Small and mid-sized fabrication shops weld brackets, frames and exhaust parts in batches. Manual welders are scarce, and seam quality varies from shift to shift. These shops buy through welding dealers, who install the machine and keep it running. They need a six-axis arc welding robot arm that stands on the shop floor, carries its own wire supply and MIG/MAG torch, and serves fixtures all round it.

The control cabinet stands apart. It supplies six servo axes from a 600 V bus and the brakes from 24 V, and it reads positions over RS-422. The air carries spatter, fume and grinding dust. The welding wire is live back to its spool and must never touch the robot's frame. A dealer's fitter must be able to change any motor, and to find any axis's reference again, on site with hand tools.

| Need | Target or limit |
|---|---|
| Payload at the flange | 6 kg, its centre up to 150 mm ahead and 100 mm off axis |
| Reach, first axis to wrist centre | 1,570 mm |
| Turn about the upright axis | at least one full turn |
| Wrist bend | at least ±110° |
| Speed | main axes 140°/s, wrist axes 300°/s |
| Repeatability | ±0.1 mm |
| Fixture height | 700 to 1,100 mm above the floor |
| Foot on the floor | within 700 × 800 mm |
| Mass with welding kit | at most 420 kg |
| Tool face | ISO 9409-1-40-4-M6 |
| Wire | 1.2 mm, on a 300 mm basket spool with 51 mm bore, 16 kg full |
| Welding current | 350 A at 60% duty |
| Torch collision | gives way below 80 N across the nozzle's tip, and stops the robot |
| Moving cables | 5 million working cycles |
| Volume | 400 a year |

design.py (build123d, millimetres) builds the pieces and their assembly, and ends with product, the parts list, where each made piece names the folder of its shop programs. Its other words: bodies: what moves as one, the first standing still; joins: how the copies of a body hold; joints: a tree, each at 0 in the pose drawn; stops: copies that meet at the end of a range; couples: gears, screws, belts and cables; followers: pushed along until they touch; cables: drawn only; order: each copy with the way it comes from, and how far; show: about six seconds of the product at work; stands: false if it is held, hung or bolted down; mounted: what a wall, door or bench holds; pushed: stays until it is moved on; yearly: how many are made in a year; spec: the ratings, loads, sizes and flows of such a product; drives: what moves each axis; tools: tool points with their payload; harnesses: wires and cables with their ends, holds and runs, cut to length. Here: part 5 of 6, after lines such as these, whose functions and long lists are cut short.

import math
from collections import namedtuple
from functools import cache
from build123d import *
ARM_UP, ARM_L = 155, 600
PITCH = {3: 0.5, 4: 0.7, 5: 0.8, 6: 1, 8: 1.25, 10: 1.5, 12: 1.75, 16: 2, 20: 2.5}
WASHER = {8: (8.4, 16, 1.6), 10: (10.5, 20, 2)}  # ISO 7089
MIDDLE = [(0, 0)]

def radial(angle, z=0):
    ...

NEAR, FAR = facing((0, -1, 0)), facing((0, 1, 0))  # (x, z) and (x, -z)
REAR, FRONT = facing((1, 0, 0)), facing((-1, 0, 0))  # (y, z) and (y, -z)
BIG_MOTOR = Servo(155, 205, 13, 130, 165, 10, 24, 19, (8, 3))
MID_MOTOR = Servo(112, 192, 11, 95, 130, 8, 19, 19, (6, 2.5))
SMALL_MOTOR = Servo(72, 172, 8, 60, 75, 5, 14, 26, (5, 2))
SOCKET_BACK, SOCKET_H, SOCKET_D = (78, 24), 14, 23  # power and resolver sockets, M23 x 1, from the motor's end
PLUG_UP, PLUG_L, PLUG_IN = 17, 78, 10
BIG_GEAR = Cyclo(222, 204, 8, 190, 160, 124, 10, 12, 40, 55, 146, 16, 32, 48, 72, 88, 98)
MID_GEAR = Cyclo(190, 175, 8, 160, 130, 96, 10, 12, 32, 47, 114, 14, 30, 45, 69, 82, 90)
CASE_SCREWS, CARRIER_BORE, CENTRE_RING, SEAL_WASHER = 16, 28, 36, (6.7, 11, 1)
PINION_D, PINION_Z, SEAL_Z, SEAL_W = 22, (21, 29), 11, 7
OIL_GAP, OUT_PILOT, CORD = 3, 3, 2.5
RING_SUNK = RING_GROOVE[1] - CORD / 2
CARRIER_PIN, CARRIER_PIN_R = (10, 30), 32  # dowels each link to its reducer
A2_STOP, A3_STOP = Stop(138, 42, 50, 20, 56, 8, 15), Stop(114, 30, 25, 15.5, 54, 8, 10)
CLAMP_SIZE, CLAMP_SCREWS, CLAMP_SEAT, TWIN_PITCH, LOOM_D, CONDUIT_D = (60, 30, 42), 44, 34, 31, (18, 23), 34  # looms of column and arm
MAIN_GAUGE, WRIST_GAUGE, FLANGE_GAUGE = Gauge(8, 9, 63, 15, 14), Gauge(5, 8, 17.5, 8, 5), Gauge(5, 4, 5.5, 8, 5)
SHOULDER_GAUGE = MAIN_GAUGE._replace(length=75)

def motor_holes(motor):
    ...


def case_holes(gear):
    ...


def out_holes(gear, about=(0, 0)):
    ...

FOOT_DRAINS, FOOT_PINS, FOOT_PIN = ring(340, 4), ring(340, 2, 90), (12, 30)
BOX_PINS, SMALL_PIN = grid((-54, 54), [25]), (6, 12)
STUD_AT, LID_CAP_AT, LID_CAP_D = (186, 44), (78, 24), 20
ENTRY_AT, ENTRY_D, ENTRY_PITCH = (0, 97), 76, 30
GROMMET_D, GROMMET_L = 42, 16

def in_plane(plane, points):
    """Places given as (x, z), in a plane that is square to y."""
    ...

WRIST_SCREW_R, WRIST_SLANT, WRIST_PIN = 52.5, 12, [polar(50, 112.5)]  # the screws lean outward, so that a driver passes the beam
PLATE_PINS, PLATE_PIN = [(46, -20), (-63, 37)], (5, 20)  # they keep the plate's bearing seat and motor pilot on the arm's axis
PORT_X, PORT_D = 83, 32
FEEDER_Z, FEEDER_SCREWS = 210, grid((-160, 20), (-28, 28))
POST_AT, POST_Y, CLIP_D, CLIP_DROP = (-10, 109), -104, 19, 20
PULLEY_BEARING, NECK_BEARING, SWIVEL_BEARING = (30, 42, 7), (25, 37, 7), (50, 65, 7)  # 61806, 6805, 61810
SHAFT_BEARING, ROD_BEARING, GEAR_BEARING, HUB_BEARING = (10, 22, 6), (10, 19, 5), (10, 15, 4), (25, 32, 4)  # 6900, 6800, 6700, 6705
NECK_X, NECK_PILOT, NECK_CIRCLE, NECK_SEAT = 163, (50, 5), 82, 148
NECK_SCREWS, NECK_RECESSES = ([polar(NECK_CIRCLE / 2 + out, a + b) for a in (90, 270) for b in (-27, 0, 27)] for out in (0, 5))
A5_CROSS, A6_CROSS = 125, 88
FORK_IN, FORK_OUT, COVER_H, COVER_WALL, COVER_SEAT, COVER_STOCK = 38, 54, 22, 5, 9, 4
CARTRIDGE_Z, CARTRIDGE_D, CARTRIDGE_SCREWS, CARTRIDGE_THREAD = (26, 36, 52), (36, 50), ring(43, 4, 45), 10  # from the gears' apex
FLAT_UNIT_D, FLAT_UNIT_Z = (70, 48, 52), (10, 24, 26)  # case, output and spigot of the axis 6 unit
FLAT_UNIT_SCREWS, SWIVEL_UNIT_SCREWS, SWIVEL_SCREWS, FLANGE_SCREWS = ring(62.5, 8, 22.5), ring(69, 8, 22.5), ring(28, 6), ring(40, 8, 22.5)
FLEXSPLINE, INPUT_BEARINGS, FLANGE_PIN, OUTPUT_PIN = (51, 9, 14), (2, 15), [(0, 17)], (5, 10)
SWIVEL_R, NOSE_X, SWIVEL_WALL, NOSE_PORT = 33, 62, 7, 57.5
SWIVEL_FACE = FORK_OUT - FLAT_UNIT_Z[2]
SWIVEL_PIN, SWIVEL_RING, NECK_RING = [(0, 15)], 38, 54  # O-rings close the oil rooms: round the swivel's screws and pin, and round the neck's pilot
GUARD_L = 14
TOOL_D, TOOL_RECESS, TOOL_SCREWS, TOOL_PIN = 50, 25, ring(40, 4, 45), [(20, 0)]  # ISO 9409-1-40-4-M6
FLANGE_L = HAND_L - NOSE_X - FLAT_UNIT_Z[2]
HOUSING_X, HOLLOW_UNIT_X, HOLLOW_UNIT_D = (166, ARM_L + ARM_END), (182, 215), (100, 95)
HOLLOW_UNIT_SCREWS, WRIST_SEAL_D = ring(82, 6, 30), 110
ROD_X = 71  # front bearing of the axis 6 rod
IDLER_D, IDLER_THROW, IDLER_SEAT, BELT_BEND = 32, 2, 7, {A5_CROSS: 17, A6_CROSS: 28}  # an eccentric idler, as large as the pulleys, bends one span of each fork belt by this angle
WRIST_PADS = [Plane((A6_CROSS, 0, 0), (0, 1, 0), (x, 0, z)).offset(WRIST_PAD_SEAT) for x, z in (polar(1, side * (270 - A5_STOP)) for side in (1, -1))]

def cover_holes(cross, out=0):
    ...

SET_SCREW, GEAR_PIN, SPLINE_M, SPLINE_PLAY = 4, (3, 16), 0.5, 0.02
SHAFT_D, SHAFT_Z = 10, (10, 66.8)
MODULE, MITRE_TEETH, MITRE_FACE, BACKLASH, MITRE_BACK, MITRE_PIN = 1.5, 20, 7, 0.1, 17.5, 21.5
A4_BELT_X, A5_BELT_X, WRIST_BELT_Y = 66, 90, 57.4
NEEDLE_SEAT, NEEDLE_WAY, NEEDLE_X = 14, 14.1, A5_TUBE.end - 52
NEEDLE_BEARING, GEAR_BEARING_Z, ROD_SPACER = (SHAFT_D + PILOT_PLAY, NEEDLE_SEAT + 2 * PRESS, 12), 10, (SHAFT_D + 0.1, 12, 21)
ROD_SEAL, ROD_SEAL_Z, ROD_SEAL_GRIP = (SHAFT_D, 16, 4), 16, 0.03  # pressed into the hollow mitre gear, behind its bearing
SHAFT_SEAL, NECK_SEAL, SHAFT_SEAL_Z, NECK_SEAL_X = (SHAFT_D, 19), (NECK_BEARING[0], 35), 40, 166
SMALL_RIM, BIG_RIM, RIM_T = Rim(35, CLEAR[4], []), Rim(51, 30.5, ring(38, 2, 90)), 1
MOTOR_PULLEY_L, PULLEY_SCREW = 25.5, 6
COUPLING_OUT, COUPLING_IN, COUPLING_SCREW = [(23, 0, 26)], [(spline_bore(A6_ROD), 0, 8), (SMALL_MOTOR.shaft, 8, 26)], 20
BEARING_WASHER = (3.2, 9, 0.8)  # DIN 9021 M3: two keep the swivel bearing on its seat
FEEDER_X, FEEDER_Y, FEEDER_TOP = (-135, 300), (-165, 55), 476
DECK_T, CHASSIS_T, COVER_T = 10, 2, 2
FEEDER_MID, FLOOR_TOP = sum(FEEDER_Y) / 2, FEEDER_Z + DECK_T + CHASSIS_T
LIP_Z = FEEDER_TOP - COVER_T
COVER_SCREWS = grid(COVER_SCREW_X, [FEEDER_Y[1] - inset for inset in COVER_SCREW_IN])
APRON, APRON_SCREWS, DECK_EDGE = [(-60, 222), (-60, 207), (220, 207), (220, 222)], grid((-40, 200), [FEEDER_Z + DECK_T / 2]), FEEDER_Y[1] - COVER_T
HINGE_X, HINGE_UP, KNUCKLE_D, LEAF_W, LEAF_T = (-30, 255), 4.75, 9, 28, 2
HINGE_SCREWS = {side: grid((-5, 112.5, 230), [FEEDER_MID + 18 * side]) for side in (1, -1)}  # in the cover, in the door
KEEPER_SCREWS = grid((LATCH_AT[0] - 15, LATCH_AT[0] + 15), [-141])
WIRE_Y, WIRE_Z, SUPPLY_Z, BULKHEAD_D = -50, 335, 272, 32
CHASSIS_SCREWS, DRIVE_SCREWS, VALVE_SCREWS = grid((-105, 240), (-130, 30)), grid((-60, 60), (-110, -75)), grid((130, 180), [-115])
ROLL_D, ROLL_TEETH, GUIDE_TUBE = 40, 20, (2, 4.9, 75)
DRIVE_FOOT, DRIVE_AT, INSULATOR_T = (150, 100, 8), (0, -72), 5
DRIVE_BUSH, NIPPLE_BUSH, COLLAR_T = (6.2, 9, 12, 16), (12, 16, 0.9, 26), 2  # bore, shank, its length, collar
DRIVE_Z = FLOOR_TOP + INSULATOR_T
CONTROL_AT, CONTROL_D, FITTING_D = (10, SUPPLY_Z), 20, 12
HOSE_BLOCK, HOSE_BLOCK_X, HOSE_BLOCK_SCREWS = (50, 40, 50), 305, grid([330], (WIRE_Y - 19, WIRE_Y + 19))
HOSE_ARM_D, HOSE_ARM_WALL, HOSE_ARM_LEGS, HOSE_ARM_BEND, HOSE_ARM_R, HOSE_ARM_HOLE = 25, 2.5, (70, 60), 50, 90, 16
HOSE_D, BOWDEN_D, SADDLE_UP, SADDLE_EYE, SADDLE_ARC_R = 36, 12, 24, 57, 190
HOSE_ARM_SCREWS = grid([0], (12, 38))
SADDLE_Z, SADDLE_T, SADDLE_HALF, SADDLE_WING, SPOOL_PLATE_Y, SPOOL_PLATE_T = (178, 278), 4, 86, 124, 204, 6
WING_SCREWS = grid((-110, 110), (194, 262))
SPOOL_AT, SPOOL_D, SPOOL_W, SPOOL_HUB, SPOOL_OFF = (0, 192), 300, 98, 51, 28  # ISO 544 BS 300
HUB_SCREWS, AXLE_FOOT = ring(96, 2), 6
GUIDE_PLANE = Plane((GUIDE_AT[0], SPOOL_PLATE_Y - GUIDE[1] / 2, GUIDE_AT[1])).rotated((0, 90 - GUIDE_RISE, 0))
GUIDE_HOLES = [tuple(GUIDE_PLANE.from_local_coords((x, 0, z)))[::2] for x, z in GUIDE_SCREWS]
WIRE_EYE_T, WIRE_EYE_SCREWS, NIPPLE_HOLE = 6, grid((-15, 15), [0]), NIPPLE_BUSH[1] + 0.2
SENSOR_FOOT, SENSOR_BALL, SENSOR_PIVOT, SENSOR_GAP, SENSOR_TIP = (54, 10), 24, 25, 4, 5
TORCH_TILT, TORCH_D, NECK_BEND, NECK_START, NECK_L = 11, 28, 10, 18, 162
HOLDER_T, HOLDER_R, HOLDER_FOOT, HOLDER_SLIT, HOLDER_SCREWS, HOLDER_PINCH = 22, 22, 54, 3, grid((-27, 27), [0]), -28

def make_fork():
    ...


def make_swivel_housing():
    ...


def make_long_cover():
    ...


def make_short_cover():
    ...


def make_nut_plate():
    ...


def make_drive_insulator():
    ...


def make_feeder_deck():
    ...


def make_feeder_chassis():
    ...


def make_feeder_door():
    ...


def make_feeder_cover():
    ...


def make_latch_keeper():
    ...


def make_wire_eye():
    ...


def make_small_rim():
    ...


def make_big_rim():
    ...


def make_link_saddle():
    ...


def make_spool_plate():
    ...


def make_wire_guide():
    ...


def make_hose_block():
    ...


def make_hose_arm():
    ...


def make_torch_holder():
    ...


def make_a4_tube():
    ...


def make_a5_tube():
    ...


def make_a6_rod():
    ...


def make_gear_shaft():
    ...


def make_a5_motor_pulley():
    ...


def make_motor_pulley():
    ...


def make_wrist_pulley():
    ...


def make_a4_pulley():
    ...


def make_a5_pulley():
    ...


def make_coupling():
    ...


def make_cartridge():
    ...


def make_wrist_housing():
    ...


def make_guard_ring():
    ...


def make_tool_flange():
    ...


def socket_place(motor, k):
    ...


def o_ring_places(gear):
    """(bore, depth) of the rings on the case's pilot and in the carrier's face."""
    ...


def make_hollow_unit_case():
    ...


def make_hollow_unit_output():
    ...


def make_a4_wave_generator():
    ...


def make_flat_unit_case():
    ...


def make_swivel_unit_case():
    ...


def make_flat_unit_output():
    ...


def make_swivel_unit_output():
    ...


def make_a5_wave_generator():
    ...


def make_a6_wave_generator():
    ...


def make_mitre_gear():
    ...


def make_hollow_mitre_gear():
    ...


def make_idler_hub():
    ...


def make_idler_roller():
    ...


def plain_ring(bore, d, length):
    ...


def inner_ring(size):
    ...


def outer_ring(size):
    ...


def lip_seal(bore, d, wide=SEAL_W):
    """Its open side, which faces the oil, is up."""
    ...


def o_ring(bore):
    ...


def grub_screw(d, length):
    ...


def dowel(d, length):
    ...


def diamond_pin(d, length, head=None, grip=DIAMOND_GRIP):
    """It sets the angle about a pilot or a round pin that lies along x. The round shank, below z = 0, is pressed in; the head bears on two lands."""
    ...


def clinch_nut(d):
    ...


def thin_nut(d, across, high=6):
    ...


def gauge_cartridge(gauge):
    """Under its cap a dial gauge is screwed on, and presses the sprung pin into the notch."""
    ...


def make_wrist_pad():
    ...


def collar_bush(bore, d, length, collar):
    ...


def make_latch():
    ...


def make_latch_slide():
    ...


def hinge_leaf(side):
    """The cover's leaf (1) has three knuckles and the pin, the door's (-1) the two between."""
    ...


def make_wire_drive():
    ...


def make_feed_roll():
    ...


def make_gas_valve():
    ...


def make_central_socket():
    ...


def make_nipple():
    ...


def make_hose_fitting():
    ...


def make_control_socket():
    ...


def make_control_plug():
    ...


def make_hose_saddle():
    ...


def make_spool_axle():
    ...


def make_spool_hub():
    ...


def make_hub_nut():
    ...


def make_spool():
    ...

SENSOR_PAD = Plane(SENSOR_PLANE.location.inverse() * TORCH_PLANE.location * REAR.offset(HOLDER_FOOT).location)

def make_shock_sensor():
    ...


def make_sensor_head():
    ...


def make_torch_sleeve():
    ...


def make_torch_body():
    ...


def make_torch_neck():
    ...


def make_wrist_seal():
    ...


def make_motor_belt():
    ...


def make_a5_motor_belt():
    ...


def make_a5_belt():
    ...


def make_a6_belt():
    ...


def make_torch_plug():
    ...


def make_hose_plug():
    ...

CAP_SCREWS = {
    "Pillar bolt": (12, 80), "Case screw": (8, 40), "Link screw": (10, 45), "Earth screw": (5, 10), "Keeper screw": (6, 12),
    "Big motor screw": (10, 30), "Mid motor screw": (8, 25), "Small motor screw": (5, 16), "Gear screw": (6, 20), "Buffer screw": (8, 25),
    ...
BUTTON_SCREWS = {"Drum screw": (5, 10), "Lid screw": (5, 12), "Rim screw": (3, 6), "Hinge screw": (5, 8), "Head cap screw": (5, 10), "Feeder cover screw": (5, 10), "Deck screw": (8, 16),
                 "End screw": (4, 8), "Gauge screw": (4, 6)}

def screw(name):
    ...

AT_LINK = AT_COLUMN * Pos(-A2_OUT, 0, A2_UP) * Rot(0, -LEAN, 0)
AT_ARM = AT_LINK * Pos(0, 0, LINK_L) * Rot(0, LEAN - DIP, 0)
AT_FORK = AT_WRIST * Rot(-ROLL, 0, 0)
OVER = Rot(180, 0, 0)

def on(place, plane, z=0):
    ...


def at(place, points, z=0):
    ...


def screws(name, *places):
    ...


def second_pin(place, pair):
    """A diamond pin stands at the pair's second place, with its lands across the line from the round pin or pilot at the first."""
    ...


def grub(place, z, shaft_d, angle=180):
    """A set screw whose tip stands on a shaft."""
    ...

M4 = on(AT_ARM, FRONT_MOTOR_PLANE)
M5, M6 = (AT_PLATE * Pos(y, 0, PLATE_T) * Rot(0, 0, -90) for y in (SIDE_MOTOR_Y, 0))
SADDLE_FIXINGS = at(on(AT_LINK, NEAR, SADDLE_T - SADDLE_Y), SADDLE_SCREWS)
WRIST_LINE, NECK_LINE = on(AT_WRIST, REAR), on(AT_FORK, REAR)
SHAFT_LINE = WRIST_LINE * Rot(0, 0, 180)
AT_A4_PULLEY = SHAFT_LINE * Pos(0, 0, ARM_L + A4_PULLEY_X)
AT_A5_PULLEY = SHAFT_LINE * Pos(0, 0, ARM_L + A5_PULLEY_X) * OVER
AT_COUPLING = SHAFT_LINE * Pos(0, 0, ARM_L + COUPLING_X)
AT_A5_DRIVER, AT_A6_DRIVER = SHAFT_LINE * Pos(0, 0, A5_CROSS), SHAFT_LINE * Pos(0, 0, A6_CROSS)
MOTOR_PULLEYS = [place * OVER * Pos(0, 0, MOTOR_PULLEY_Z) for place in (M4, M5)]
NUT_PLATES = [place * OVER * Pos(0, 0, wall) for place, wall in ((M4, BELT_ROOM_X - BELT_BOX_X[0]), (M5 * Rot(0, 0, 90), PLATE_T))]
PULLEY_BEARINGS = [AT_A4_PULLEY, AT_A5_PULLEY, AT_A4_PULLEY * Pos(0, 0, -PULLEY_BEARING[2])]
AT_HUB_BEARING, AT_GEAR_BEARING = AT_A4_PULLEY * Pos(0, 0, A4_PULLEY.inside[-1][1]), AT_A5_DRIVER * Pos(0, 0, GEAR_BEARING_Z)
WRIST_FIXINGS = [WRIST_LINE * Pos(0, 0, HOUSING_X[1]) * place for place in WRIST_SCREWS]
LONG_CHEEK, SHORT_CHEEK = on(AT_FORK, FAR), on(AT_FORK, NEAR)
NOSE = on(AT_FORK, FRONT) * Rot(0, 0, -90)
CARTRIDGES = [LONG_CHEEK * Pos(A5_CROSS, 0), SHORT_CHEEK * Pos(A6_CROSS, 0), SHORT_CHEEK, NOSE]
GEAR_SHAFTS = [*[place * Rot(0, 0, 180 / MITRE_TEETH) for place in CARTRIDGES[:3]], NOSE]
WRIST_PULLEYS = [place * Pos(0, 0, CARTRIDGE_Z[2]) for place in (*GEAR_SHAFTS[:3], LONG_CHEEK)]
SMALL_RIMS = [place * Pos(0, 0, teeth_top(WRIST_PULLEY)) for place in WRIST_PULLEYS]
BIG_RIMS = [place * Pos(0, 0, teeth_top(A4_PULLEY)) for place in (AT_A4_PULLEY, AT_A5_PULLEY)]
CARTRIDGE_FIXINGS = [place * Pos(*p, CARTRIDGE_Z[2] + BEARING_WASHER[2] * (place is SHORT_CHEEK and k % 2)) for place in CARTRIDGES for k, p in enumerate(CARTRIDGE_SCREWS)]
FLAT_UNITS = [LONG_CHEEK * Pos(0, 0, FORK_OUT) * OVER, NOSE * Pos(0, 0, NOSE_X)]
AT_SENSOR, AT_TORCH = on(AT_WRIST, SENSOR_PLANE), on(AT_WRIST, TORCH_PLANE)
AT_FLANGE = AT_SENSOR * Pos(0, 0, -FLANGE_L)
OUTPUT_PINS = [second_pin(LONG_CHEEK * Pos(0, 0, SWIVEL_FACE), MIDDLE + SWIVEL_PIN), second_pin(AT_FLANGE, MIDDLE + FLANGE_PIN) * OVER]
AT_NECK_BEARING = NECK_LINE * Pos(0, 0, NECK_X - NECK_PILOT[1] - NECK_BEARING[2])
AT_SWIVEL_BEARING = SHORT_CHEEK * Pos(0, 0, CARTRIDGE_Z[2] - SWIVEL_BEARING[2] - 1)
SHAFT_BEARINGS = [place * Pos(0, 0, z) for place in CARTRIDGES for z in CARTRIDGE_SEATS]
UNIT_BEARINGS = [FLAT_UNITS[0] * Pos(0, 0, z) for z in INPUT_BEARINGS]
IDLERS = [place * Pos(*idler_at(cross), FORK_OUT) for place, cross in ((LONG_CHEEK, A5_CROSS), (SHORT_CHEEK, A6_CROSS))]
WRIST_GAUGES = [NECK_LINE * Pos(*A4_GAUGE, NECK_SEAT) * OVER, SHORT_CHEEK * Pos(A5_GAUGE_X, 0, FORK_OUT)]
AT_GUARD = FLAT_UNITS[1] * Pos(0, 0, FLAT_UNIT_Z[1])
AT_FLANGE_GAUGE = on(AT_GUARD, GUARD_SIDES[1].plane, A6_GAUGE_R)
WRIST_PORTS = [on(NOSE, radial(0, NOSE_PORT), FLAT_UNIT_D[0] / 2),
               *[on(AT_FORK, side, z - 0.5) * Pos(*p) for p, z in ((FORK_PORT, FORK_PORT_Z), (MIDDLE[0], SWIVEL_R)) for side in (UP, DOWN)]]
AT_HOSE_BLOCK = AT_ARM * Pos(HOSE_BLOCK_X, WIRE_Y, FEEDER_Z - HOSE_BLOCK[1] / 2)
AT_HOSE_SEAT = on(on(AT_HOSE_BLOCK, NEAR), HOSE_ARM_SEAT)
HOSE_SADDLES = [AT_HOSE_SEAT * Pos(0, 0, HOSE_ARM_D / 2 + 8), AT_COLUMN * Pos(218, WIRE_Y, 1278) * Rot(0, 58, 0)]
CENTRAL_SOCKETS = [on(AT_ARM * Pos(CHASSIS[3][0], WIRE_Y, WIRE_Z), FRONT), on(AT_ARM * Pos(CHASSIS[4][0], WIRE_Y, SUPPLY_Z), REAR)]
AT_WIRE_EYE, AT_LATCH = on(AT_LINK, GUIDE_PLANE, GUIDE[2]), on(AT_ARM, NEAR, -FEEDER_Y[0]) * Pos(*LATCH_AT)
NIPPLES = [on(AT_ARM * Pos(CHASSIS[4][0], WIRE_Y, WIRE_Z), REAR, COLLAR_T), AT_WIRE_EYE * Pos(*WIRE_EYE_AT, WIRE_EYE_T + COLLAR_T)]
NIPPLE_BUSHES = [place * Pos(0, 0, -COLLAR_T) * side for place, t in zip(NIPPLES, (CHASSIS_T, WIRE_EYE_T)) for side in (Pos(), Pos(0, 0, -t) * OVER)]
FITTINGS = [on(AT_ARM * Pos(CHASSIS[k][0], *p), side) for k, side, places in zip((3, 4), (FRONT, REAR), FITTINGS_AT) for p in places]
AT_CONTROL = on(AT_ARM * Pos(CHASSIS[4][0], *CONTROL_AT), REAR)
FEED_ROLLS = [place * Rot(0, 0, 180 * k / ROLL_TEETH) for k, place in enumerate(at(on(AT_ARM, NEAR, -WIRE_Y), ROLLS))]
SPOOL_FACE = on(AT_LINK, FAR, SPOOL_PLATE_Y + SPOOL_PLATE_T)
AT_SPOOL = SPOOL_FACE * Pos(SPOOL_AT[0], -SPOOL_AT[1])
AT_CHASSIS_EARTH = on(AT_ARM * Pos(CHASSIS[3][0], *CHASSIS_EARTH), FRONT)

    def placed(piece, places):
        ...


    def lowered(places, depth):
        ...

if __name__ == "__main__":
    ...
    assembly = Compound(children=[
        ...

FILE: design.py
        *screws("Small motor screw", at(M6, motor_holes(SMALL_MOTOR), SMALL_MOTOR.plate)),  # Small motor screw
        *screws("Slide screw", *[at(place, motor_holes(SMALL_MOTOR), SMALL_MOTOR.plate) for place in (M4, M5)]),  # Slide screw
        *placed(make_nut_plate(), NUT_PLATES),  # Nut plate
        MOTOR_PULLEYS[0] * make_motor_pulley(),  # Motor pulley-1
        MOTOR_PULLEYS[1] * make_a5_motor_pulley(),  # A5 motor pulley-1
        SHAFT_LINE * Pos(0, 0, ARM_L + A4_BELT_X) * make_motor_belt(),  # Motor belt-1
        SHAFT_LINE * Pos(0, 0, ARM_L + A5_BELT_X) * make_a5_motor_belt(),  # A5 motor belt-1
        AT_A4_PULLEY * make_a4_pulley(),  # A4 pulley-1
        AT_A5_PULLEY * make_a5_pulley(),  # A5 pulley-1
        *placed(inner_ring(PULLEY_BEARING), PULLEY_BEARINGS),  # Pulley bearing inner
        *placed(outer_ring(PULLEY_BEARING), PULLEY_BEARINGS),  # Pulley bearing outer
        AT_HUB_BEARING * inner_ring(HUB_BEARING),  # Hub bearing inner-1
        AT_HUB_BEARING * outer_ring(HUB_BEARING),  # Hub bearing outer-1
        AT_COUPLING * make_coupling(),  # Coupling-1
        SHAFT_LINE * make_a4_tube(),  # A4 tube-1
        SHAFT_LINE * make_a5_tube(),  # A5 tube-1
        SHAFT_LINE * Pos(0, 0, NEEDLE_X) * plain_ring(*NEEDLE_BEARING),  # Needle bearing-1
        AT_A5_DRIVER * Pos(0, 0, ROD_SEAL_Z + ROD_SEAL[2]) * OVER * lip_seal(*ROD_SEAL),  # Rod seal-1
        AT_GEAR_BEARING * inner_ring(GEAR_BEARING),  # Gear bearing inner-1
        AT_GEAR_BEARING * outer_ring(GEAR_BEARING),  # Gear bearing outer-1
        *placed(plain_ring(*ROD_SPACER), [SHAFT_LINE * Pos(0, 0, x) for x in (ROD_X + ROD_BEARING[2], A6_CROSS + CARTRIDGE_Z[0])]),  # Rod spacer
        SHAFT_LINE * make_a6_rod(),  # A6 rod-1

        WRIST_LINE * make_wrist_housing(),  # Wrist housing-1
        *screws("Wrist screw", WRIST_FIXINGS),  # Wrist screw
        second_pin(WRIST_LINE * Pos(0, 0, HOUSING_X[1]), MIDDLE + WRIST_PIN) * diamond_pin(*SMALL_PIN),  # Wrist pin-1
        WRIST_LINE * Pos(0, 0, HOUSING_X[0]) * make_wrist_seal(),  # Wrist seal-1
        WRIST_LINE * make_hollow_unit_case(),  # Hollow unit case-1
        NECK_LINE * make_hollow_unit_output(),  # Hollow unit output-1
        SHAFT_LINE * make_a4_wave_generator(),  # A4 wave generator-1
        *screws("Hollow unit screw", at(WRIST_LINE, HOLLOW_UNIT_SCREWS, HOUSING_X[1] - 5.5), at(NECK_LINE * OVER, NECK_SCREWS, -NECK_SEAT)),  # Hollow unit screw
        AT_FORK * make_fork(),  # Fork-1
        NECK_LINE * Pos(0, 0, NECK_SEAL_X) * OVER * lip_seal(*NECK_SEAL),  # Neck seal-1
        NECK_LINE * Pos(0, 0, NECK_X - RING_SUNK) * o_ring(NECK_RING),  # Neck ring-1
        *placed(make_wrist_pad(), [on(AT_FORK, plane) for plane in WRIST_PADS]),  # Wrist pad
        *placed(gauge_cartridge(WRIST_GAUGE), WRIST_GAUGES),  # Wrist gauge
        AT_NECK_BEARING * inner_ring(NECK_BEARING),  # Neck bearing inner-1
        AT_NECK_BEARING * outer_ring(NECK_BEARING),  # Neck bearing outer-1
        NECK_LINE * Pos(0, 0, ROD_X) * inner_ring(ROD_BEARING),  # Rod bearing inner-1
        NECK_LINE * Pos(0, 0, ROD_X) * outer_ring(ROD_BEARING),  # Rod bearing outer-1
        AT_A5_DRIVER * make_hollow_mitre_gear(),  # Hollow mitre gear-1
        *placed(make_mitre_gear(), [*GEAR_SHAFTS, AT_A6_DRIVER]),  # Mitre gear
        *placed(make_cartridge(), CARTRIDGES),  # Cartridge
        *placed(plain_ring(*BEARING_WASHER), at(SHORT_CHEEK, CARTRIDGE_SCREWS[1::2], CARTRIDGE_Z[2])),  # Bearing washer

        *screws("Cartridge screw", CARTRIDGE_FIXINGS),  # Cartridge screw
        *placed(inner_ring(SHAFT_BEARING), SHAFT_BEARINGS),  # Shaft bearing inner
        *placed(outer_ring(SHAFT_BEARING), SHAFT_BEARINGS),  # Shaft bearing outer
        *placed(make_gear_shaft(), GEAR_SHAFTS),  # Gear shaft
        *placed(lip_seal(*SHAFT_SEAL), [place * OVER for place in lowered(CARTRIDGES, -SHAFT_SEAL_Z)]),  # Shaft seal
        *placed(dowel(*GEAR_PIN), [on(place, radial(0, MITRE_PIN), -GEAR_PIN[1] / 2) for place in (*GEAR_SHAFTS, AT_A6_DRIVER)]),  # Gear pin
        *placed(make_wrist_pulley(), WRIST_PULLEYS),  # Wrist pulley
        *placed(make_small_rim(), SMALL_RIMS),  # Small rim
        *placed(make_big_rim(), BIG_RIMS),  # Big rim
        *screws("Rim screw", *[at(place, BIG_RIM.screws, RIM_T) for place in BIG_RIMS]),  # Rim screw
        *screws("End screw", lowered(SMALL_RIMS, -RIM_T)),  # End screw
        LONG_CHEEK * Pos(0, 0, WRIST_BELT_Y) * make_a5_belt(),  # A5 belt-1
        SHORT_CHEEK * Pos(0, 0, WRIST_BELT_Y) * make_a6_belt(),  # A6 belt-1
        *placed(make_idler_hub(), IDLERS),  # Idler hub
        *placed(make_idler_roller(), IDLERS),  # Idler roller
        *screws("Idler screw", *[at(place, [(IDLER_THROW, 0)], IDLER_SEAT) for place in IDLERS]),  # Idler screw
        grub(NOSE, NOSE_PORT, SHAFT_D, 0) * grub_screw(SET_SCREW, SET_SCREW),  # Gear set screw-1
        *placed(grub_screw(SET_SCREW, SET_SCREW), [grub(place, z, SMALL_MOTOR.shaft) for place, z in zip((*MOTOR_PULLEYS, AT_COUPLING), (PULLEY_SCREW, PULLEY_SCREW, COUPLING_SCREW))]),  # Hub set screw
        LONG_CHEEK * Pos(0, 0, FORK_OUT) * make_long_cover(),  # Long cover-1
        SHORT_CHEEK * Pos(0, 0, FORK_OUT) * make_short_cover(),  # Short cover-1
        *screws("Cover screw", at(LONG_CHEEK, cover_holes(A5_CROSS), FORK_OUT + COVER_SEAT), at(SHORT_CHEEK, cover_holes(A6_CROSS), FORK_OUT + COVER_SEAT)),  # Cover screw
        FLAT_UNITS[0] * make_swivel_unit_case(),  # Swivel unit case-1
        FLAT_UNITS[0] * make_swivel_unit_output(),  # Swivel unit output-1
        UNIT_BEARINGS[0] * inner_ring(SHAFT_BEARING),  # Input bearing inner-1
        UNIT_BEARINGS[0] * outer_ring(SHAFT_BEARING),  # Input bearing outer-1
        UNIT_BEARINGS[1] * inner_ring(SHAFT_BEARING),  # Tail bearing inner-1
        UNIT_BEARINGS[1] * outer_ring(SHAFT_BEARING),  # Tail bearing outer-1
        FLAT_UNITS[1] * make_flat_unit_case(),  # Flat unit case-1
        AT_FLANGE * Pos(0, 0, -FLAT_UNIT_Z[2]) * make_flat_unit_output(),  # Flat unit output-1
        *placed(diamond_pin(*OUTPUT_PIN), OUTPUT_PINS),  # Output pin
        FLAT_UNITS[0] * make_a5_wave_generator(),  # A5 wave generator-1
        FLAT_UNITS[1] * make_a6_wave_generator(),  # A6 wave generator-1
        *screws("Flat unit screw", at(LONG_CHEEK, SWIVEL_UNIT_SCREWS, FORK_OUT - 3)),  # Flat unit screw
        AT_FORK * make_swivel_housing(),  # Swivel housing-1
        LONG_CHEEK * Pos(0, 0, SWIVEL_FACE - RING_SUNK) * o_ring(SWIVEL_RING),  # Swivel ring-1
        *screws("Swivel screw", at(SHORT_CHEEK, SWIVEL_SCREWS, SWIVEL_WALL - SWIVEL_FACE)),  # Swivel screw
        AT_SWIVEL_BEARING * inner_ring(SWIVEL_BEARING),  # Swivel bearing inner-1
        AT_SWIVEL_BEARING * outer_ring(SWIVEL_BEARING),  # Swivel bearing outer-1
        AT_GUARD * make_guard_ring(),  # Guard ring-1
        *screws("Guard screw", at(AT_GUARD, FLAT_UNIT_SCREWS, GUARD_L - 4)),  # Guard screw
        AT_FLANGE_GAUGE * gauge_cartridge(FLANGE_GAUGE),  # Flange gauge-1
        AT_FLANGE * make_tool_flange(),  # Tool flange-1
        *screws("Flange screw", at(AT_FLANGE, FLANGE_SCREWS, FLANGE_L - 8)),  # Flange screw

        second_pin(AT_SENSOR, MIDDLE + TOOL_PIN) * diamond_pin(*SMALL_PIN),  # Tool pin-1
        AT_SENSOR * make_shock_sensor(),  # Shock sensor-1
        AT_SENSOR * make_sensor_head(),  # Sensor head-1
        *screws("Sensor screw", at(AT_SENSOR, TOOL_SCREWS, SENSOR_FOOT[1])),  # Sensor screw
        AT_TORCH * make_torch_holder(),  # Torch holder-1
        *screws("Holder screw", at(on(AT_TORCH, FRONT, 8 - HOLDER_FOOT), HOLDER_SCREWS), at(on(AT_TORCH, NEAR, 9), [(HOLDER_PINCH, 0)])),  # Holder screw
        AT_TORCH * make_torch_sleeve(),  # Torch sleeve-1
        AT_TORCH * make_torch_body(),  # Torch body-1
        AT_TORCH * make_torch_neck(),  # Torch neck-1

        AT_ARM * Pos(0, 0, FEEDER_Z) * make_feeder_deck(),  # Feeder deck-1
        *screws("Deck screw", at(AT_ARM, FEEDER_SCREWS, FEEDER_Z + 4.5)),  # Deck screw
        AT_ARM * make_feeder_chassis(),  # Feeder chassis-1
        *screws("Chassis screw", at(AT_ARM, CHASSIS_SCREWS, FLOOR_TOP)),  # Chassis screw
        *placed(clinch_nut(5), [place * OVER for place in at(AT_ARM, COVER_SCREWS, LIP_Z - CHASSIS_T) + lowered([AT_CHASSIS_EARTH], CHASSIS_T)]),  # Chassis nut
        AT_ARM * make_wire_drive(),  # Wire drive-1
        AT_ARM * Pos(0, 0, FLOOR_TOP) * make_drive_insulator(),  # Drive insulator-1
        *placed(collar_bush(*DRIVE_BUSH), at(AT_ARM, DRIVE_SCREWS, DRIVE_Z + DRIVE_FOOT[2])),  # Drive bush
        *screws("Drive screw", at(AT_ARM, DRIVE_SCREWS, DRIVE_Z + DRIVE_FOOT[2] + COLLAR_T)),  # Drive screw
        *placed(make_feed_roll(), FEED_ROLLS),  # Feed roll
        AT_ARM * make_gas_valve(),  # Gas valve-1
        *screws("Feeder screw", at(AT_ARM, VALVE_SCREWS, FLOOR_TOP + 8), at(AT_ARM, HOSE_BLOCK_SCREWS, FEEDER_Z + DECK_T)),  # Feeder screw
        *placed(make_central_socket(), CENTRAL_SOCKETS),  # Central socket
        *placed(thin_nut(BULKHEAD_D, 41), lowered(CENTRAL_SOCKETS, CHASSIS_T + 6)),  # Socket nut
        CENTRAL_SOCKETS[0] * make_torch_plug(),  # Torch plug-1
        CENTRAL_SOCKETS[1] * make_hose_plug(),  # Hose plug-1
        *placed(make_nipple(), NIPPLES),  # Nipple
        *placed(collar_bush(*NIPPLE_BUSH), NIPPLE_BUSHES),  # Nipple bush
        *placed(make_hose_fitting(), FITTINGS),  # Hose fitting
        *placed(thin_nut(12, 18), lowered(NIPPLE_BUSHES[1::2], -COLLAR_T) + lowered(FITTINGS, CHASSIS_T + 6)),  # Nipple nut
        AT_CONTROL * make_control_socket(),  # Control socket-1
        AT_CONTROL * Pos(0, 0, -CHASSIS_T - 6) * thin_nut(CONTROL_D, 24),  # Control nut-1
        AT_CONTROL * make_control_plug(),  # Control plug-1
        CENTRAL_SOCKETS[0] * Pos(0, 0, 19.5 - GUIDE_TUBE[2]) * plain_ring(*GUIDE_TUBE),  # Guide tube-1
        AT_ARM * make_feeder_door(),  # Feeder door-1
        AT_ARM * make_feeder_cover(),  # Feeder cover-1
        *screws("Feeder cover screw", at(AT_ARM, COVER_SCREWS, FEEDER_TOP), at(on(AT_ARM, FAR, FEEDER_Y[1]), in_plane(FAR, APRON_SCREWS))),  # Feeder cover screw
        AT_ARM * hinge_leaf(1),  # Cover leaf-1
        AT_ARM * hinge_leaf(-1),  # Door leaf-1
        *placed(clinch_nut(5), [place * OVER for place in at(AT_ARM, HINGE_SCREWS[1] + HINGE_SCREWS[-1], LIP_Z)]),  # Hinge nut
        *screws("Hinge screw", at(AT_ARM, HINGE_SCREWS[1] + HINGE_SCREWS[-1], FEEDER_TOP + LEAF_T)),  # Hinge screw
        AT_LATCH * make_latch(),  # Latch-1
        AT_LATCH * make_latch_slide(),  # Latch slide-1
        AT_ARM * make_latch_keeper(),  # Latch keeper-1
        *screws("Keeper screw", at(AT_ARM, KEEPER_SCREWS, FLOOR_TOP + CHASSIS_T)),  # Keeper screw
        on(AT_HOSE_BLOCK, REAR) * make_hose_block(),  # Hose block-1
        on(AT_HOSE_BLOCK, NEAR) * make_hose_arm(),  # Hose arm-1
        *placed(grub_screw(6, 8), at(on(on(AT_HOSE_BLOCK, REAR), NEAR, HOSE_ARM_D / 2 + 8), HOSE_ARM_SCREWS)),  # Hose arm set screw
        *placed(grub_screw(5, 6), WRIST_PORTS),  # Grease plug
        *placed(make_hose_saddle(), HOSE_SADDLES),  # Hose saddle
        AT_HOSE_SEAT * OVER * Pos(0, 0, HOSE_ARM_D / 2) * screw("Hose saddle screw"),  # Hose saddle screw-1

        AT_LINK * make_link_saddle(),  # Link saddle-1
        *placed(plain_ring(*WASHER[8]), SADDLE_FIXINGS),  # Saddle washer
        *screws("Saddle screw", lowered(SADDLE_FIXINGS, -WASHER[8][2])),  # Saddle screw
        SPOOL_FACE * OVER * make_spool_plate(),  # Spool plate-1
        *screws("Wing screw", at(on(AT_LINK, NEAR, SADDLE_T - SPOOL_PLATE_Y), WING_SCREWS)),  # Wing screw
        on(AT_LINK, GUIDE_PLANE) * make_wire_guide(),  # Wire guide-1
        AT_WIRE_EYE * make_wire_eye(),  # Wire eye-1
        *screws("Guide screw", at(SPOOL_FACE, in_plane(FAR, GUIDE_HOLES)), at(AT_WIRE_EYE, WIRE_EYE_SCREWS, WIRE_EYE_T)),  # Guide screw
        AT_SPOOL * make_spool_axle(),  # Spool axle-1
        *screws("Hub screw", at(AT_SPOOL, HUB_SCREWS, AXLE_FOOT)),  # Hub screw
        AT_SPOOL * make_spool_hub(),  # Spool hub-1
        AT_SPOOL * Pos(0, 0, SPOOL_OFF) * make_spool(),  # Spool-1
        AT_SPOOL * Pos(0, 0, SPOOL_OFF + SPOOL_W) * make_hub_nut(),  # Hub nut-1
    ])


# ================================================================ product
X, Y, Z, BACK, SIDE, UNDER = (1, 0, 0), (0, 1, 0), (0, 0, 1), (-1, 0, 0), (0, -1, 0), (0, 0, -1)
ORANGE, BLACK, BLUE, FEEDER_BLUE, GREY = "#d2571f paint", "#17171a paint", "#27476e paint", "#3f86ad paint", "#34383a paint"


def spot(place, x=0, y=0, z=0):
    return [round(v, 3) for v in (place * Pos(x, y, z)).position]


def way(place, direction=Z):
    return [round(v, 6) for v in (place * Pos(*direction)).position - place.position]


def copies(name, first, last=None):
    """copies(name, n): the first n; copies(name, a, b): a to b."""
    return [f"{name}-{k}" for k in (range(first, last + 1) if last else range(1, first + 1))]


def made(material, finish, *names):
    return {name: {"folder": name.lower().replace(" ", "_"), "material": material, "finish": finish} for name in names}


def bought(what, finish, grams, material="steel", threads=()):
    return {"bought": what, "finish": finish, "material": material, "grams": grams, "threads": list(threads)}


def thread(d, z0, z1, points=MIDDLE, place=Pos(), male=False, pitch=None):
    return [{"male": male, "d": d, "pitch": pitch or PITCH[d], "from": spot(place, *p, z0), "to": spot(place, *p, z1)} for p in points]


def motor_pieces(size, motor, rating, grams):
    what = f"AC servo motor, flange {motor.side}, {rating}, 600 V bus, with resolver, thermal protector and 24 V holding brake"
    sockets = [t for k in (0, 1) for t in thread(SOCKET_D, 0, -PLUG_IN, place=socket_place(motor, k), male=True, pitch=1)]
    return {f"{size} motor stator": bought(what, "#232326 paint", grams[0], "aluminium", sockets),
            f"{size} motor rotor": bought(what, "steel", grams[1], threads=() if motor is SMALL_MOTOR else thread(6, -motor.reach, 14 - motor.reach)),
            f"{size} motor brake": bought(what, "blackened steel", grams[2]),
            f"{size} motor resolver": bought(what, "copper", grams[3])}


def reducer_pieces(size, gear, what, grams):
    case_ring = o_ring_places(gear)[0][0]
    return {f"{size} reducer case": bought(what, ORANGE, grams[0]),
            f"{size} reducer carrier": bought(what, "steel", grams[1], threads=thread(gear.out_screw, -gear.length, 28 - gear.length, out_holes(gear))),
            f"{size} input gear": bought(what, "steel", grams[2]),
            f"{size} input seal": bought(f"radial shaft seal DIN 3760 A {gear.sleeve}x{gear.seal}x{SEAL_W}", "brown rubber", 12, "rubber FKM"),
            f"{size} case ring": {"bought": f"ORING {case_ring}x{CORD}", "material": "rubber NBR"}}


BIG_UNIT = "cycloidal reducer, size 80, 121:1, 784 Nm, with sealed angular contact main bearings"
DOOR_HINGE, DOOR_LATCH = "friction torque hinge 56x285, 2 Nm", "snap-in flush slide latch 40x40 with return spring"
HOLLOW_UNIT = "strain wave reducer, size 25, 50:1, hollow shaft, with cross roller bearing"
FLAT_UNIT = "strain wave reducer, size 20 flat, 50:1, 17 Nm, with sealed cross roller bearing"
SWIVEL_UNIT = "strain wave reducer, size 20 flat, 80:1, 24 Nm, with sealed cross roller bearing and input shaft"
IDLER = f"eccentric belt tensioner with sealed ball bearing roller {IDLER_D}x10"
WIRE_DRIVE = "two-roll wire drive with geared, sprung pressure roll and insulated 42 V 100 W gear motor"
MOTOR_SOCKET = "heavy-duty EMC bulkhead socket, size 16 B, 40 poles and earth, 16 A 500 V AC, with shielding frame and six screen clips"
LOOM_CLAMP_NAMES = ("Loom clamp", "Wide loom clamp")
SHOCK_SENSOR = "torch shock sensor for ISO 9409-1-40-4-M6, with spring-centred head that trips at 10 Nm"
SPOOL_BRAKE = "spool hub 51 with friction brake"
PIECES = {
    **made("mild steel S235", BLUE, "Floor frame", "Long wall", "Short wall", "Pedestal top"),
    **made("ductile iron GJS-600", ORANGE, "Base"),
    **made("aluminium A356", ORANGE, "Column", "Link arm", "Arm", "Fork", "Swivel housing", "Long cover", "Short cover"),
    **made("aluminium A356", BLACK, "Connection box"),
    **made("steel DC01", BLACK, "Front drum shell", "Rear drum shell", "Box lid", "Socket panel", "Latch keeper"),
    **made("aluminium 5052-H32", BLACK, "Feeder chassis"),
    **made("structural steel S355", "blackened steel", "Stop block", "Nut plate"),
    **made("mild steel S235", "blackened steel", "Notch bracket"),
    **made("acetal (POM)", "black plastic", "Drive insulator"),
    **made("galvanised steel DX51D", "zinc steel", "Small rim", "Big rim"),
    **made("foam", "black rubber", "Box gasket"),
    **made("aluminium 5052-H32", FEEDER_BLUE, "Feeder door", "Feeder cover"),
    **made("mild steel S235", GREY, "Link saddle", "Spool plate", "Hose arm", "Wire eye"),
    **made("aluminium 5052-H32", ORANGE, "Shoulder cap", "Elbow cap"),
    **made("aluminium 6061-T6", ORANGE, "Motor plate", "Wrist housing"),
    **made("aluminium 6061-T6", BLACK, "Guard ring"),
    **made("aluminium 6061-T6", GREY, "Feeder deck", "Wire guide", "Hose block"),
    **made("aluminium 6061-T6", "aluminium", "Torch holder"),
    **made("aluminium 7075-T6", "aluminium", "Motor pulley", "A5 motor pulley", "Wrist pulley", "A4 pulley", "A5 pulley"),
    **made("steel C45", "steel", "Cartridge", "Coupling"),
    **made("structural steel S355", "steel", "A4 tube", "A5 tube"),
    **made("alloy steel 42CrMo4", "steel", "Gear shaft"),
    **made("bearing steel 100Cr6", "steel", "A6 rod"),
    **made("alloy steel 42CrMo4", "blackened steel", "Tool flange", "Stop ring"),
    **made("FR4", "green plastic", "Resolver board"),
    **motor_pieces("Big", BIG_MOTOR, "2.5 kW 8 Nm 6 A", (9200, 3300, 1300, 200)),
    **motor_pieces("Mid", MID_MOTOR, "1.5 kW 4.5 Nm 3.5 A", (5000, 1700, 650, 150)),
    **motor_pieces("Small", SMALL_MOTOR, "0.6 kW 1 Nm 1.6 A", (2100, 600, 220, 80)),
    **reducer_pieces("Big", BIG_GEAR, BIG_UNIT, (5200, 7800, 130)),
    "Pillar carrier": bought(BIG_UNIT, "steel", 7800),
    "Pillar case": bought(BIG_UNIT, ORANGE, 5200, threads=thread(BIG_GEAR.screw, -BIG_GEAR.seat, -BIG_GEAR.flange, case_holes(BIG_GEAR))),
    **{name: {"bought": f"ORING {bore}x{CORD}", "material": "rubber NBR"}
       for name, bore in (("Pillar ring", o_ring_places(BIG_GEAR)[1][0]), ("Centre ring", CENTRE_RING), ("Neck ring", NECK_RING), ("Swivel ring", SWIVEL_RING))},
    **reducer_pieces("Mid", MID_GEAR, "cycloidal reducer, size 40, 121:1, 412 Nm, with sealed angular contact main bearings", (4100, 5100, 90)),
    "Hollow unit case": bought(HOLLOW_UNIT, "steel", 1000, threads=thread(5, HOLLOW_UNIT_X[1], HOLLOW_UNIT_X[1] - 13, HOLLOW_UNIT_SCREWS)),
    "Hollow unit output": bought(HOLLOW_UNIT, "steel", 900, threads=thread(5, NECK_X, NECK_X + 13, NECK_SCREWS)),
    "A4 wave generator": bought(HOLLOW_UNIT, "steel", 400),
    "Flat unit case": bought(FLAT_UNIT, "blackened steel", 440),
    "Flat unit output": bought(FLAT_UNIT, "steel", 170, threads=thread(3, FLAT_UNIT_Z[2], FLAT_UNIT_Z[2] - 8, FLANGE_SCREWS)),
    "Swivel unit case": bought(SWIVEL_UNIT, "blackened steel", 410),
    "Swivel unit output": bought(SWIVEL_UNIT, "steel", 150, threads=thread(4, FLAT_UNIT_Z[2], FLAT_UNIT_Z[2] - 10, SWIVEL_SCREWS)),
    "A5 wave generator": bought(SWIVEL_UNIT, "steel", 85, threads=thread(4, FORK_OUT - SHAFT_Z[1], FORK_OUT - SHAFT_Z[1] + 8)),
    **{f"{name} bearing {side}": bought(SWIVEL_UNIT, "steel", 4.5) for name in ("Input", "Tail") for side in ("inner", "outer")},
    "A6 wave generator": bought(FLAT_UNIT, "steel", 90, threads=thread(SET_SCREW, 9, SHAFT_D / 2, place=radial(0, NOSE_PORT - NOSE_X).location)),
    "Mitre gear": bought("hardened mitre gear, module 1.5, 20 teeth, bore 10 with pin hole", "steel", 35),
    "Hollow mitre gear": bought("hardened mitre gear, module 1.5, 20 teeth, splined bore 18 with seal seat 16", "steel", 70),
    "Motor belt": bought("toothed belt HTD 335-5M-9", "black rubber", 12, "rubber CR"),
    "A5 motor belt": bought("toothed belt HTD 360-5M-9", "black rubber", 13, "rubber CR"),
    "A5 belt": bought("toothed belt HTD 355-5M-9", "black rubber", 12, "rubber CR"),
    "A6 belt": bought("toothed belt HTD 285-5M-9", "black rubber", 10, "rubber CR"),
    "Idler hub": bought(IDLER, "steel", 17), "Idler roller": bought(IDLER, "steel", 36),
    **{f"{name} bearing {side}": {"bought": f"BEARING {number}"} for name, number in (("Neck", 6805), ("Rod", 6800)) for side in ("inner", "outer")},
    **{f"{name} bearing {side}": bought(f"ball bearing {number}", "steel", grams) for side in ("inner", "outer") for name, number, grams in (
        ("Pulley", "61806-2RS 30x42x7", 13), ("Swivel", "61810-2RS 50x65x7", 26), ("Hub", "6705-2RS 25x32x4", 3.5), ("Gear", "6700-2RS 10x15x4", 1),
        ("Shaft", "6900-2RS C3 10x22x6", 4.5))},  # C3, as both rings are pressed in steel
    "Needle bearing": bought("sealed and greased drawn cup needle bearing HK 1012-2RS, 10x14x12", "steel", 4.5),
    "Rod seal": bought("radial shaft seal {}x{}x{}".format(*ROD_SEAL), "brown rubber", 1, "rubber FKM"),
    "Rod spacer": bought("spacer sleeve 10x12x21", "steel", 5),
    **{f"{name} seal": bought(f"radial shaft seal DIN 3760 A {bore}x{d}x{SEAL_W}", "brown rubber", grams, "rubber FKM") for name, (bore, d), grams in (("Shaft", SHAFT_SEAL, 2), ("Neck", NECK_SEAL, 5))},
    "Wrist seal": bought("radial shaft seal DIN 3760 A 95x110x7", "brown rubber", 25, "rubber FKM"),
    "Motor plug": bought("angled M23 plug with screen clamp, 6-pole power or 12-pole signal insert", "nickel", 130, "zinc", thread(SOCKET_D, -PLUG_IN, 0, pitch=1)),
    "Motor socket": bought(MOTOR_SOCKET, "grey paint", 220, "aluminium"), "Screen clamp": bought(MOTOR_SOCKET, "zinc steel", 45),
    "Data socket": bought("heavy-duty bulkhead socket, size 16 B, 16 poles", "grey paint", 200, "aluminium"),
    "Data hood": bought("heavy-duty hood plug, size 16 B, side entry", "#6b736b paint", 260, "aluminium"),
    "Oil plug": bought("screw plug M8 with sealing ring", "zinc steel", 5, threads=thread(8, 0, -8, male=True)),
    "Drain plug": bought("taper screw plug DIN 906 M12 with sealing coat", "zinc steel", 7, threads=thread(12, 0, -10, male=True)),
    "Breather": bought("breather plug M5", ORANGE, 4, threads=thread(5, 0, -5, male=True)),
    **{name: bought(f"mastering gauge cartridge M{gauge.d}x{gauge.length} with sprung pin and cap", finish, grams, threads=thread(gauge.d, 0, -gauge.thread, male=True))
       for name, gauge, finish, grams in (("Gauge cartridge", MAIN_GAUGE, ORANGE, 32), ("Shoulder gauge", SHOULDER_GAUGE, ORANGE, 35),
                                          ("Wrist gauge", WRIST_GAUGE, ORANGE, 3), ("Flange gauge", FLANGE_GAUGE, BLACK, 2))},
    "Lifting eye": bought("eye bolt DIN 580 M12", ORANGE, 180, threads=thread(12, 0, -20, male=True)),  # 340 kg: for the folded robot, off its pedestal
    "Buffer": bought("polyurethane block buffer 42x50x30", "white plastic", 70, "TPU"),
    "Elbow buffer": bought("polyurethane stop buffer 30x25 on a steel plate with M8 stud", "white plastic", 32, "TPU", thread(A3_STOP.stud, 0, -A3_STOP.depth, male=True)),
    "Block buffer": bought("polyurethane block buffer 42x50x40", "white plastic", 90, "TPU"),
    "Wrist pad": bought("polyurethane buffer pad 40x20x6", "black plastic", 6, "TPU"),
    "Twin clamp": bought(f"two-part twin cable clamp, {LOOM_D[0]} and {LOOM_D[1]} mm", "black plastic", 40, "PA6"),
    **{name: bought(f"two-part cable clamp, {d} mm", "black plastic", 40, "PA6") for name, d in zip(LOOM_CLAMP_NAMES, LOOM_D)},
    "Cable clip": bought(f"rubber-lined P-clip DIN 3016, {CLIP_D} mm", "blackened steel", 9),
    "Conduit clamp": bought(f"two-part conduit clamp, {CONDUIT_D} mm", "black plastic", 40, "PA6"),
    "Deck grommet": bought(f"split grommet {GROMMET_D} / {CONDUIT_D}", "black rubber", 16, "rubber NBR"),
    "Elbow grommet": bought(f"split grommet {GROMMET_D} / {LOOM_D[1] + 1}", "black rubber", 26, "rubber NBR"),
    "Port plug": bought(f"sealing cap {PORT_D}", "grey plastic", 4, "LDPE"),

    "Lid cap": bought(f"sealing cap {LID_CAP_D}", "#d9c566 plastic", 2, "LDPE"),
    "Entry seal": bought(f"split cable entry grommet {ENTRY_D}, for {LOOM_D[0]} and {LOOM_D[1]} mm", "black rubber", 60, "rubber NBR"),
    "Earth lock washer": bought("serrated lock washer 5.3x10x0.6", "zinc steel", 0.3),
    "Stud lock washer": bought("serrated lock washer 8.4x15x0.8", "zinc steel", 0.8),
    "Lid spacer": bought("spacer ring 5.3x10x2", "zinc steel", 1),
    "Seal washer": bought("bonded sealing washer 6.7x11x1", "zinc steel", 0.5),
    "Bearing washer": bought("wide washer 3.2x9x0.8", "zinc steel", 0.4),
    "Latch": bought(DOOR_LATCH, "dark grey plastic", 14, "PC-ABS"), "Latch slide": bought(DOOR_LATCH, "dark grey plastic", 8, "PC-ABS"),
    "Cover leaf": bought(DOOR_HINGE, BLACK, 200), "Door leaf": bought(DOOR_HINGE, BLACK, 150),
    "Guide tube": bought("wire guide tube 5x2x75 for a Euro central socket", "brass", 10, "brass"),
    "Wire drive": bought(WIRE_DRIVE, "black plastic", 2400, "aluminium"),
    "Feed roll": bought(WIRE_DRIVE, "steel", 120),
    "Gas valve": bought("solenoid gas valve 24 V 7 W", "brass", 160, "brass"),
    "Central socket": bought("Euro central socket with insulating flange and insulated control pins", "brass", 170, "brass", thread(BULKHEAD_D, 0, -16, male=True, pitch=1.5) + thread(BULKHEAD_D, 6, 20, male=True, pitch=1.5)),
    "Socket nut": bought("lock nut M32x1.5", "black plastic", 6, "PA6", thread(BULKHEAD_D, 0, 6, pitch=1.5)),
    "Torch plug": bought("Euro central plug with kink guard", "black plastic", 320, "PA6", thread(BULKHEAD_D, 6, 20, pitch=1.5)),
    "Hose plug": bought("central plug of the hose package", "black plastic", 200, "PA6", thread(BULKHEAD_D, 6, 20, pitch=1.5)),
    "Nipple": bought("wire conduit quick coupling M12", "nickel", 40, "brass", thread(12, 0, -18, male=True)),
    "Nipple bush": bought("insulating collar bush 12x16, collar 26", "black plastic", 1, "PA6"),
    "Drive bush": bought("insulating collar bush 6.2x9x12, collar 16", "black plastic", 1, "PA6"),
    "Torch sleeve": bought("keyed insulating clamp sleeve 28x32 of the torch", "black plastic", 22, "PA6"),
    "Hose fitting": bought("bulkhead push-in fitting M12 for 6 mm hose", "nickel", 25, "brass", thread(FITTING_D, 0, -14, male=True)),
    "Control socket": bought("M23 panel socket, 6 poles, 10 A, with M20 thread", "nickel", 50, "zinc",
                             thread(CONTROL_D, 0, -16, male=True, pitch=1.5) + thread(SOCKET_D, 6, 16, male=True, pitch=1)),
    "Control nut": bought("lock nut M20x1.5", "nickel", 9, "brass", thread(CONTROL_D, 0, 6, pitch=1.5)),
    "Control plug": bought("straight M23 plug of the hose package's control cable", "nickel", 100, "zinc", thread(SOCKET_D, 6, 16, pitch=1)),
    "Hose saddle": bought(f"hose package saddle {HOSE_D} with M8 brass insert", "#d9a626 plastic", 90, "PA6", thread(8, -8, 4)),
    "Spool axle": bought(SPOOL_BRAKE, "zinc steel", 450),
    "Spool hub": bought(SPOOL_BRAKE, "black plastic", 200, "PA6", thread(48, SPOOL_OFF + SPOOL_W - 2, SPOOL_OFF + SPOOL_W + 16, male=True, pitch=3)),
    "Hub nut": bought("spool hub nut M48x3", "black plastic", 35, "PA6", thread(48, 0, 14, pitch=3)),
    "Spool": bought("basket spool BS 300 with 1.2 mm welding wire", "copper", 5500),
    "Shock sensor": bought(SHOCK_SENSOR, BLACK, 230), "Sensor head": bought(SHOCK_SENSOR, BLACK, 390, "aluminium", thread(5, 0, 11, HOLDER_SCREWS, SENSOR_PAD.location)),
    "Torch body": bought("robot MIG/MAG torch body 350 A, liquid-cooled", "black plastic", 450, "brass", thread(16, NECK_START, NECK_START - 14, pitch=1)),
    "Torch neck": bought("torch neck with gas nozzle and contact tip", "blackened steel", 250, "copper", thread(16, NECK_START, NECK_START - 12, male=True, pitch=1)),
    "Foot bolt": {"bought": "ISO4017 M20x50"}, "Foot washer": {"bought": "ISO7089 M20"},
    **{f"{name} pin": {"bought": f"ISO2338 {d}x{length}"}
       for name, (d, length) in (("Foot", FOOT_PIN), ("Stop", CARRIER_PIN), ("Box", SMALL_PIN), ("Gear", GEAR_PIN), ("Plate", PLATE_PIN), ("Bracket", SMALL_PIN))},
    **{f"{name} pin": bought(f"diamond locating pin {d}x{length}, hardened and ground, press-fit shank", "steel", grams)
       for name, (d, length), grams in (("Carrier", CARRIER_PIN, 15), ("Output", OUTPUT_PIN, 1.2), ("Wrist", SMALL_PIN, 2.2), ("Tool", SMALL_PIN, 2.2), ("Foot diamond", FOOT_PIN, 22),
                                        ("Box diamond", SMALL_PIN, 2.2), ("Plate diamond", PLATE_PIN, 2.5), ("Bracket diamond", SMALL_PIN, 2.3))},
    "Link washer": {"bought": "ISO7089 M10"}, "Saddle washer": {"bought": "ISO7089 M8"}, "Earth nut": {"bought": "ISO4032 M8"}, "Lid nut": {"bought": "ISO4032 M5"},
    "Deck plug": {"bought": "ISO4026 M8x8"},
    "Panel nut": {"bought": "CLINCH M4"}, "Chassis nut": {"bought": "CLINCH M5"}, "Hinge nut": {"bought": "CLINCH M5"}, "Nipple nut": {"bought": "ISO4035 M12"},
    "Gear set screw": {"bought": "ISO4026 M4x4"}, "Hub set screw": {"bought": "ISO4026 M4x4"}, "Hose arm set screw": {"bought": "ISO4026 M6x8"}, "Grease plug": {"bought": "ISO4026 M5x6"},
    **{name: {"bought": f"ISO4762 M{d}x{length}"} for name, (d, length) in CAP_SCREWS.items()},
    **{name: {"bought": f"ISO7380 M{d}x{length}"} for name, (d, length) in BUTTON_SCREWS.items()},
}


def housed(size, k):
    return [f"{size} motor {part}-{k}" for part in ("stator", "brake", "resolver")]


def pin_pair(name):
    return [f"{name} pin-1", f"{name} diamond pin-1"]


def rim(k):
    return [f"Small rim-{k}", f"End screw-{k}"] if k <= 4 else [f"Big rim-{k - 4}", *copies("Rim screw", 2 * k - 9, 2 * k - 8)]


def gear_shaft(k):
    return [f"Gear shaft-{k}", f"Mitre gear-{k}", f"Gear pin-{k}", *copies("Shaft bearing inner", 2 * k - 1, 2 * k)]


def cartridge(k):
    return [f"Cartridge-{k}", f"Shaft seal-{k}", *copies("Shaft bearing outer", 2 * k - 1, 2 * k), *copies("Cartridge screw", 4 * k - 3, 4 * k)]


def earth_points(first, last):
    return copies("Earth lock washer", first, last) + copies("Earth screw", first, last)


BODIES = {
    "base": ["Base-1"],
    "stop ring": ["Stop ring-1"],
    "column": ["Column-1", "Lifting eye-1", "Deck plug-1", "Pillar case-1", *copies("Column screw", 16),
               "Big reducer case-1", *copies("Big input seal", 2), *copies("Big case ring", 2), *copies("Case screw", 16), *housed("Big", 1),
               *housed("Big", 2), *copies("Big motor screw", 8), *copies("Oil plug", 4), *copies("Motor plug", 4), "Gauge cartridge-1", "Shoulder gauge-1", *copies("Block buffer", 2),
               *copies("Buffer screw", 2), "Twin clamp-1", "Clamp screw-9", "Deck grommet-1", *earth_points(5, 6), *copies("Gauge screw", 2)],
    "link arm": ["Link arm-1", "Big reducer carrier-1", "Mid reducer carrier-1", *copies("Centre ring", 2), *copies("Link screw", 24), *copies("Link washer", 24),
                 *copies("Carrier pin", 2, 3), *copies("Buffer", 2), *copies("Buffer screw", 3, 4), *copies("Elbow buffer", 2), *copies("Saddle washer", 4),
                 "Shoulder cap-1", "Elbow cap-1", *copies("Head cap screw", 12), *copies("Conduit clamp", 2), *copies("Clamp screw", 5, 8), "Link saddle-1", *copies("Saddle screw", 4),
                 "Spool plate-1", *copies("Wing screw", 4), "Wire guide-1", "Wire eye-1", *copies("Guide screw", 4), "Nipple-2", "Nipple nut-2", *copies("Nipple bush", 3, 4),
                 "Spool axle-1", *copies("Hub screw", 2), *earth_points(7, 9), *earth_points(13, 13)],
    "arm": ["Arm-1", "Mid reducer case-1", "Mid input seal-1", "Mid case ring-1", *copies("Case screw", 17, 32), *housed("Mid", 1), *copies("Mid motor screw", 4),
            *copies("Oil plug", 5, 6), *copies("Motor plug", 5, 12), "Gauge cartridge-2", "Stop block-1", "Stop pin-1", *copies("Stop screw", 2), "Elbow grommet-1", "Motor plate-1",
            "Cable clip-1", "Clip screw-1", *copies("Plate screw", 6), *pin_pair("Plate"), "Port plug-1", "Breather-1", *copies("Slide screw", 8), *copies("Nut plate", 2),
            *housed("Small", 1), *housed("Small", 2), *housed("Small", 3), *copies("Small motor screw", 4), "Motor belt-1", "A5 motor belt-1",
            *copies("Pulley bearing outer", 3), "Wrist housing-1", *copies("Wrist screw", 6), "Wrist pin-1", "Wrist seal-1", "Hollow unit case-1", *copies("Hollow unit screw", 6),
            "Feeder deck-1", *copies("Deck screw", 4), "Feeder chassis-1", *copies("Chassis screw", 4), *copies("Chassis nut", 5), "Wire drive-1", "Guide tube-1", "Gas valve-1",
            "Drive insulator-1", *copies("Drive bush", 4), *copies("Drive screw", 4), *copies("Nipple bush", 2), *copies("Hose fitting", 6), *copies("Nipple nut", 3, 8),
            "Control socket-1", "Control nut-1", "Control plug-1", *earth_points(10, 12), *copies("Gauge screw", 3, 4),
            *copies("Feeder screw", 4), *copies("Central socket", 2), *copies("Socket nut", 2), "Torch plug-1", "Hose plug-1", "Nipple-1", "Nipple nut-1",
            "Feeder cover-1", *copies("Feeder cover screw", 6), "Cover leaf-1", *copies("Hinge nut", 3), *copies("Hinge screw", 3), "Latch keeper-1", *copies("Keeper screw", 2),
            "Hose block-1", "Hose arm-1", *copies("Hose arm set screw", 2), "Hose saddle-1", "Hose saddle screw-1"],
    "fork": ["Fork-1", "Hollow unit output-1", *copies("Hollow unit screw", 7, 12), "Neck bearing outer-1", "Rod bearing outer-1", *cartridge(1), *cartridge(2), "A5 belt-1", "A6 belt-1",
             "Long cover-1", "Short cover-1", *copies("Cover screw", 16), "Swivel unit case-1", *copies("Flat unit screw", 8), "Swivel bearing outer-1", "Input bearing outer-1",
             "Neck seal-1", "Neck ring-1", *copies("Wrist pad", 2), *copies("Wrist gauge", 2), *copies("Idler hub", 2), *copies("Idler screw", 2), *copies("Grease plug", 2, 3)],
    "swivel": ["Swivel housing-1", "Swivel ring-1", "Swivel unit output-1", *copies("Swivel screw", 6), "Swivel bearing inner-1", *cartridge(3), *cartridge(4), "Flat unit case-1", "Guard ring-1",
               *copies("Guard screw", 8), "Grease plug-1", *copies("Grease plug", 4, 5), *copies("Bearing washer", 2), "Output pin-1", "Tail bearing outer-1", "Flange gauge-1"],
    "flange": ["Tool flange-1", "Flat unit output-1", *copies("Flange screw", 8), "Tool pin-1", "Shock sensor-1", *copies("Sensor screw", 4), "Output pin-2"],
    "torch": ["Sensor head-1", "Torch holder-1", *copies("Holder screw", 3), "Torch sleeve-1", "Torch body-1", "Torch neck-1"],
    "A1 rotor": ["Big motor rotor-1", "Big input gear-1", "Seal washer-1", "Gear screw-1"],
    "A2 rotor": ["Big motor rotor-2", "Big input gear-2", "Seal washer-2", "Gear screw-2"],
    "A3 rotor": ["Mid motor rotor-1", "Mid input gear-1", "Seal washer-3", "Gear screw-3"],
    "A4 tube": ["A4 tube-1", "A4 wave generator-1", "A4 pulley-1", *rim(5), "Pulley bearing inner-1", "Pulley bearing inner-3", "Hub bearing outer-1"],
    "A4 rotor": ["Small motor rotor-1", "Motor pulley-1", "Hub set screw-1"],
    "A5 input": ["A5 wave generator-1", "Wrist pulley-4", *rim(4), "Input bearing inner-1", "Tail bearing inner-1"],
    "A5 cross shaft": [*gear_shaft(1), "Wrist pulley-1", *rim(1)],
    "A5 tube": ["A5 tube-1", "Needle bearing-1", "Hollow mitre gear-1", "Rod seal-1", "Gear bearing outer-1", "Neck bearing inner-1", "A5 pulley-1", *rim(6), "Pulley bearing inner-2", "Hub bearing inner-1"],
    "A5 rotor": ["Small motor rotor-2", "A5 motor pulley-1", "Hub set screw-2"],
    "A6 input": [*gear_shaft(4), "A6 wave generator-1", "Gear set screw-1"],
    "A6 centre shaft": [*gear_shaft(3), "Wrist pulley-3", *rim(3)],
    "A6 cross shaft": [*gear_shaft(2), "Wrist pulley-2", *rim(2)],
    "A6 rod": ["A6 rod-1", "Mitre gear-5", "Gear pin-5", "Rod bearing inner-1", "Gear bearing inner-1", *copies("Rod spacer", 2), "Coupling-1", "Hub set screw-3", "Small motor rotor-3"],
    **{f"A{k + 4} idler": [f"Idler roller-{k}"] for k in (1, 2)},
    **{f"feed roll {k}": [f"Feed roll-{k}"] for k in (1, 2)},
    "spool": ["Spool hub-1", "Spool-1", "Hub nut-1"],
    "feeder door": ["Feeder door-1", "Latch-1", "Door leaf-1", *copies("Hinge nut", 4, 6), *copies("Hinge screw", 4, 6)],
    "latch": ["Latch slide-1"],
}


def hinge(name, parent, place, moves=None, limits=None, drawn=0, **more):
    span = {"range": [limit - drawn for limit in limits]} if limits else {}
    return {"name": name, "type": "hinge", "on": parent, "moves": moves or name, "at": spot(place), "axis": way(place), **span, **more}
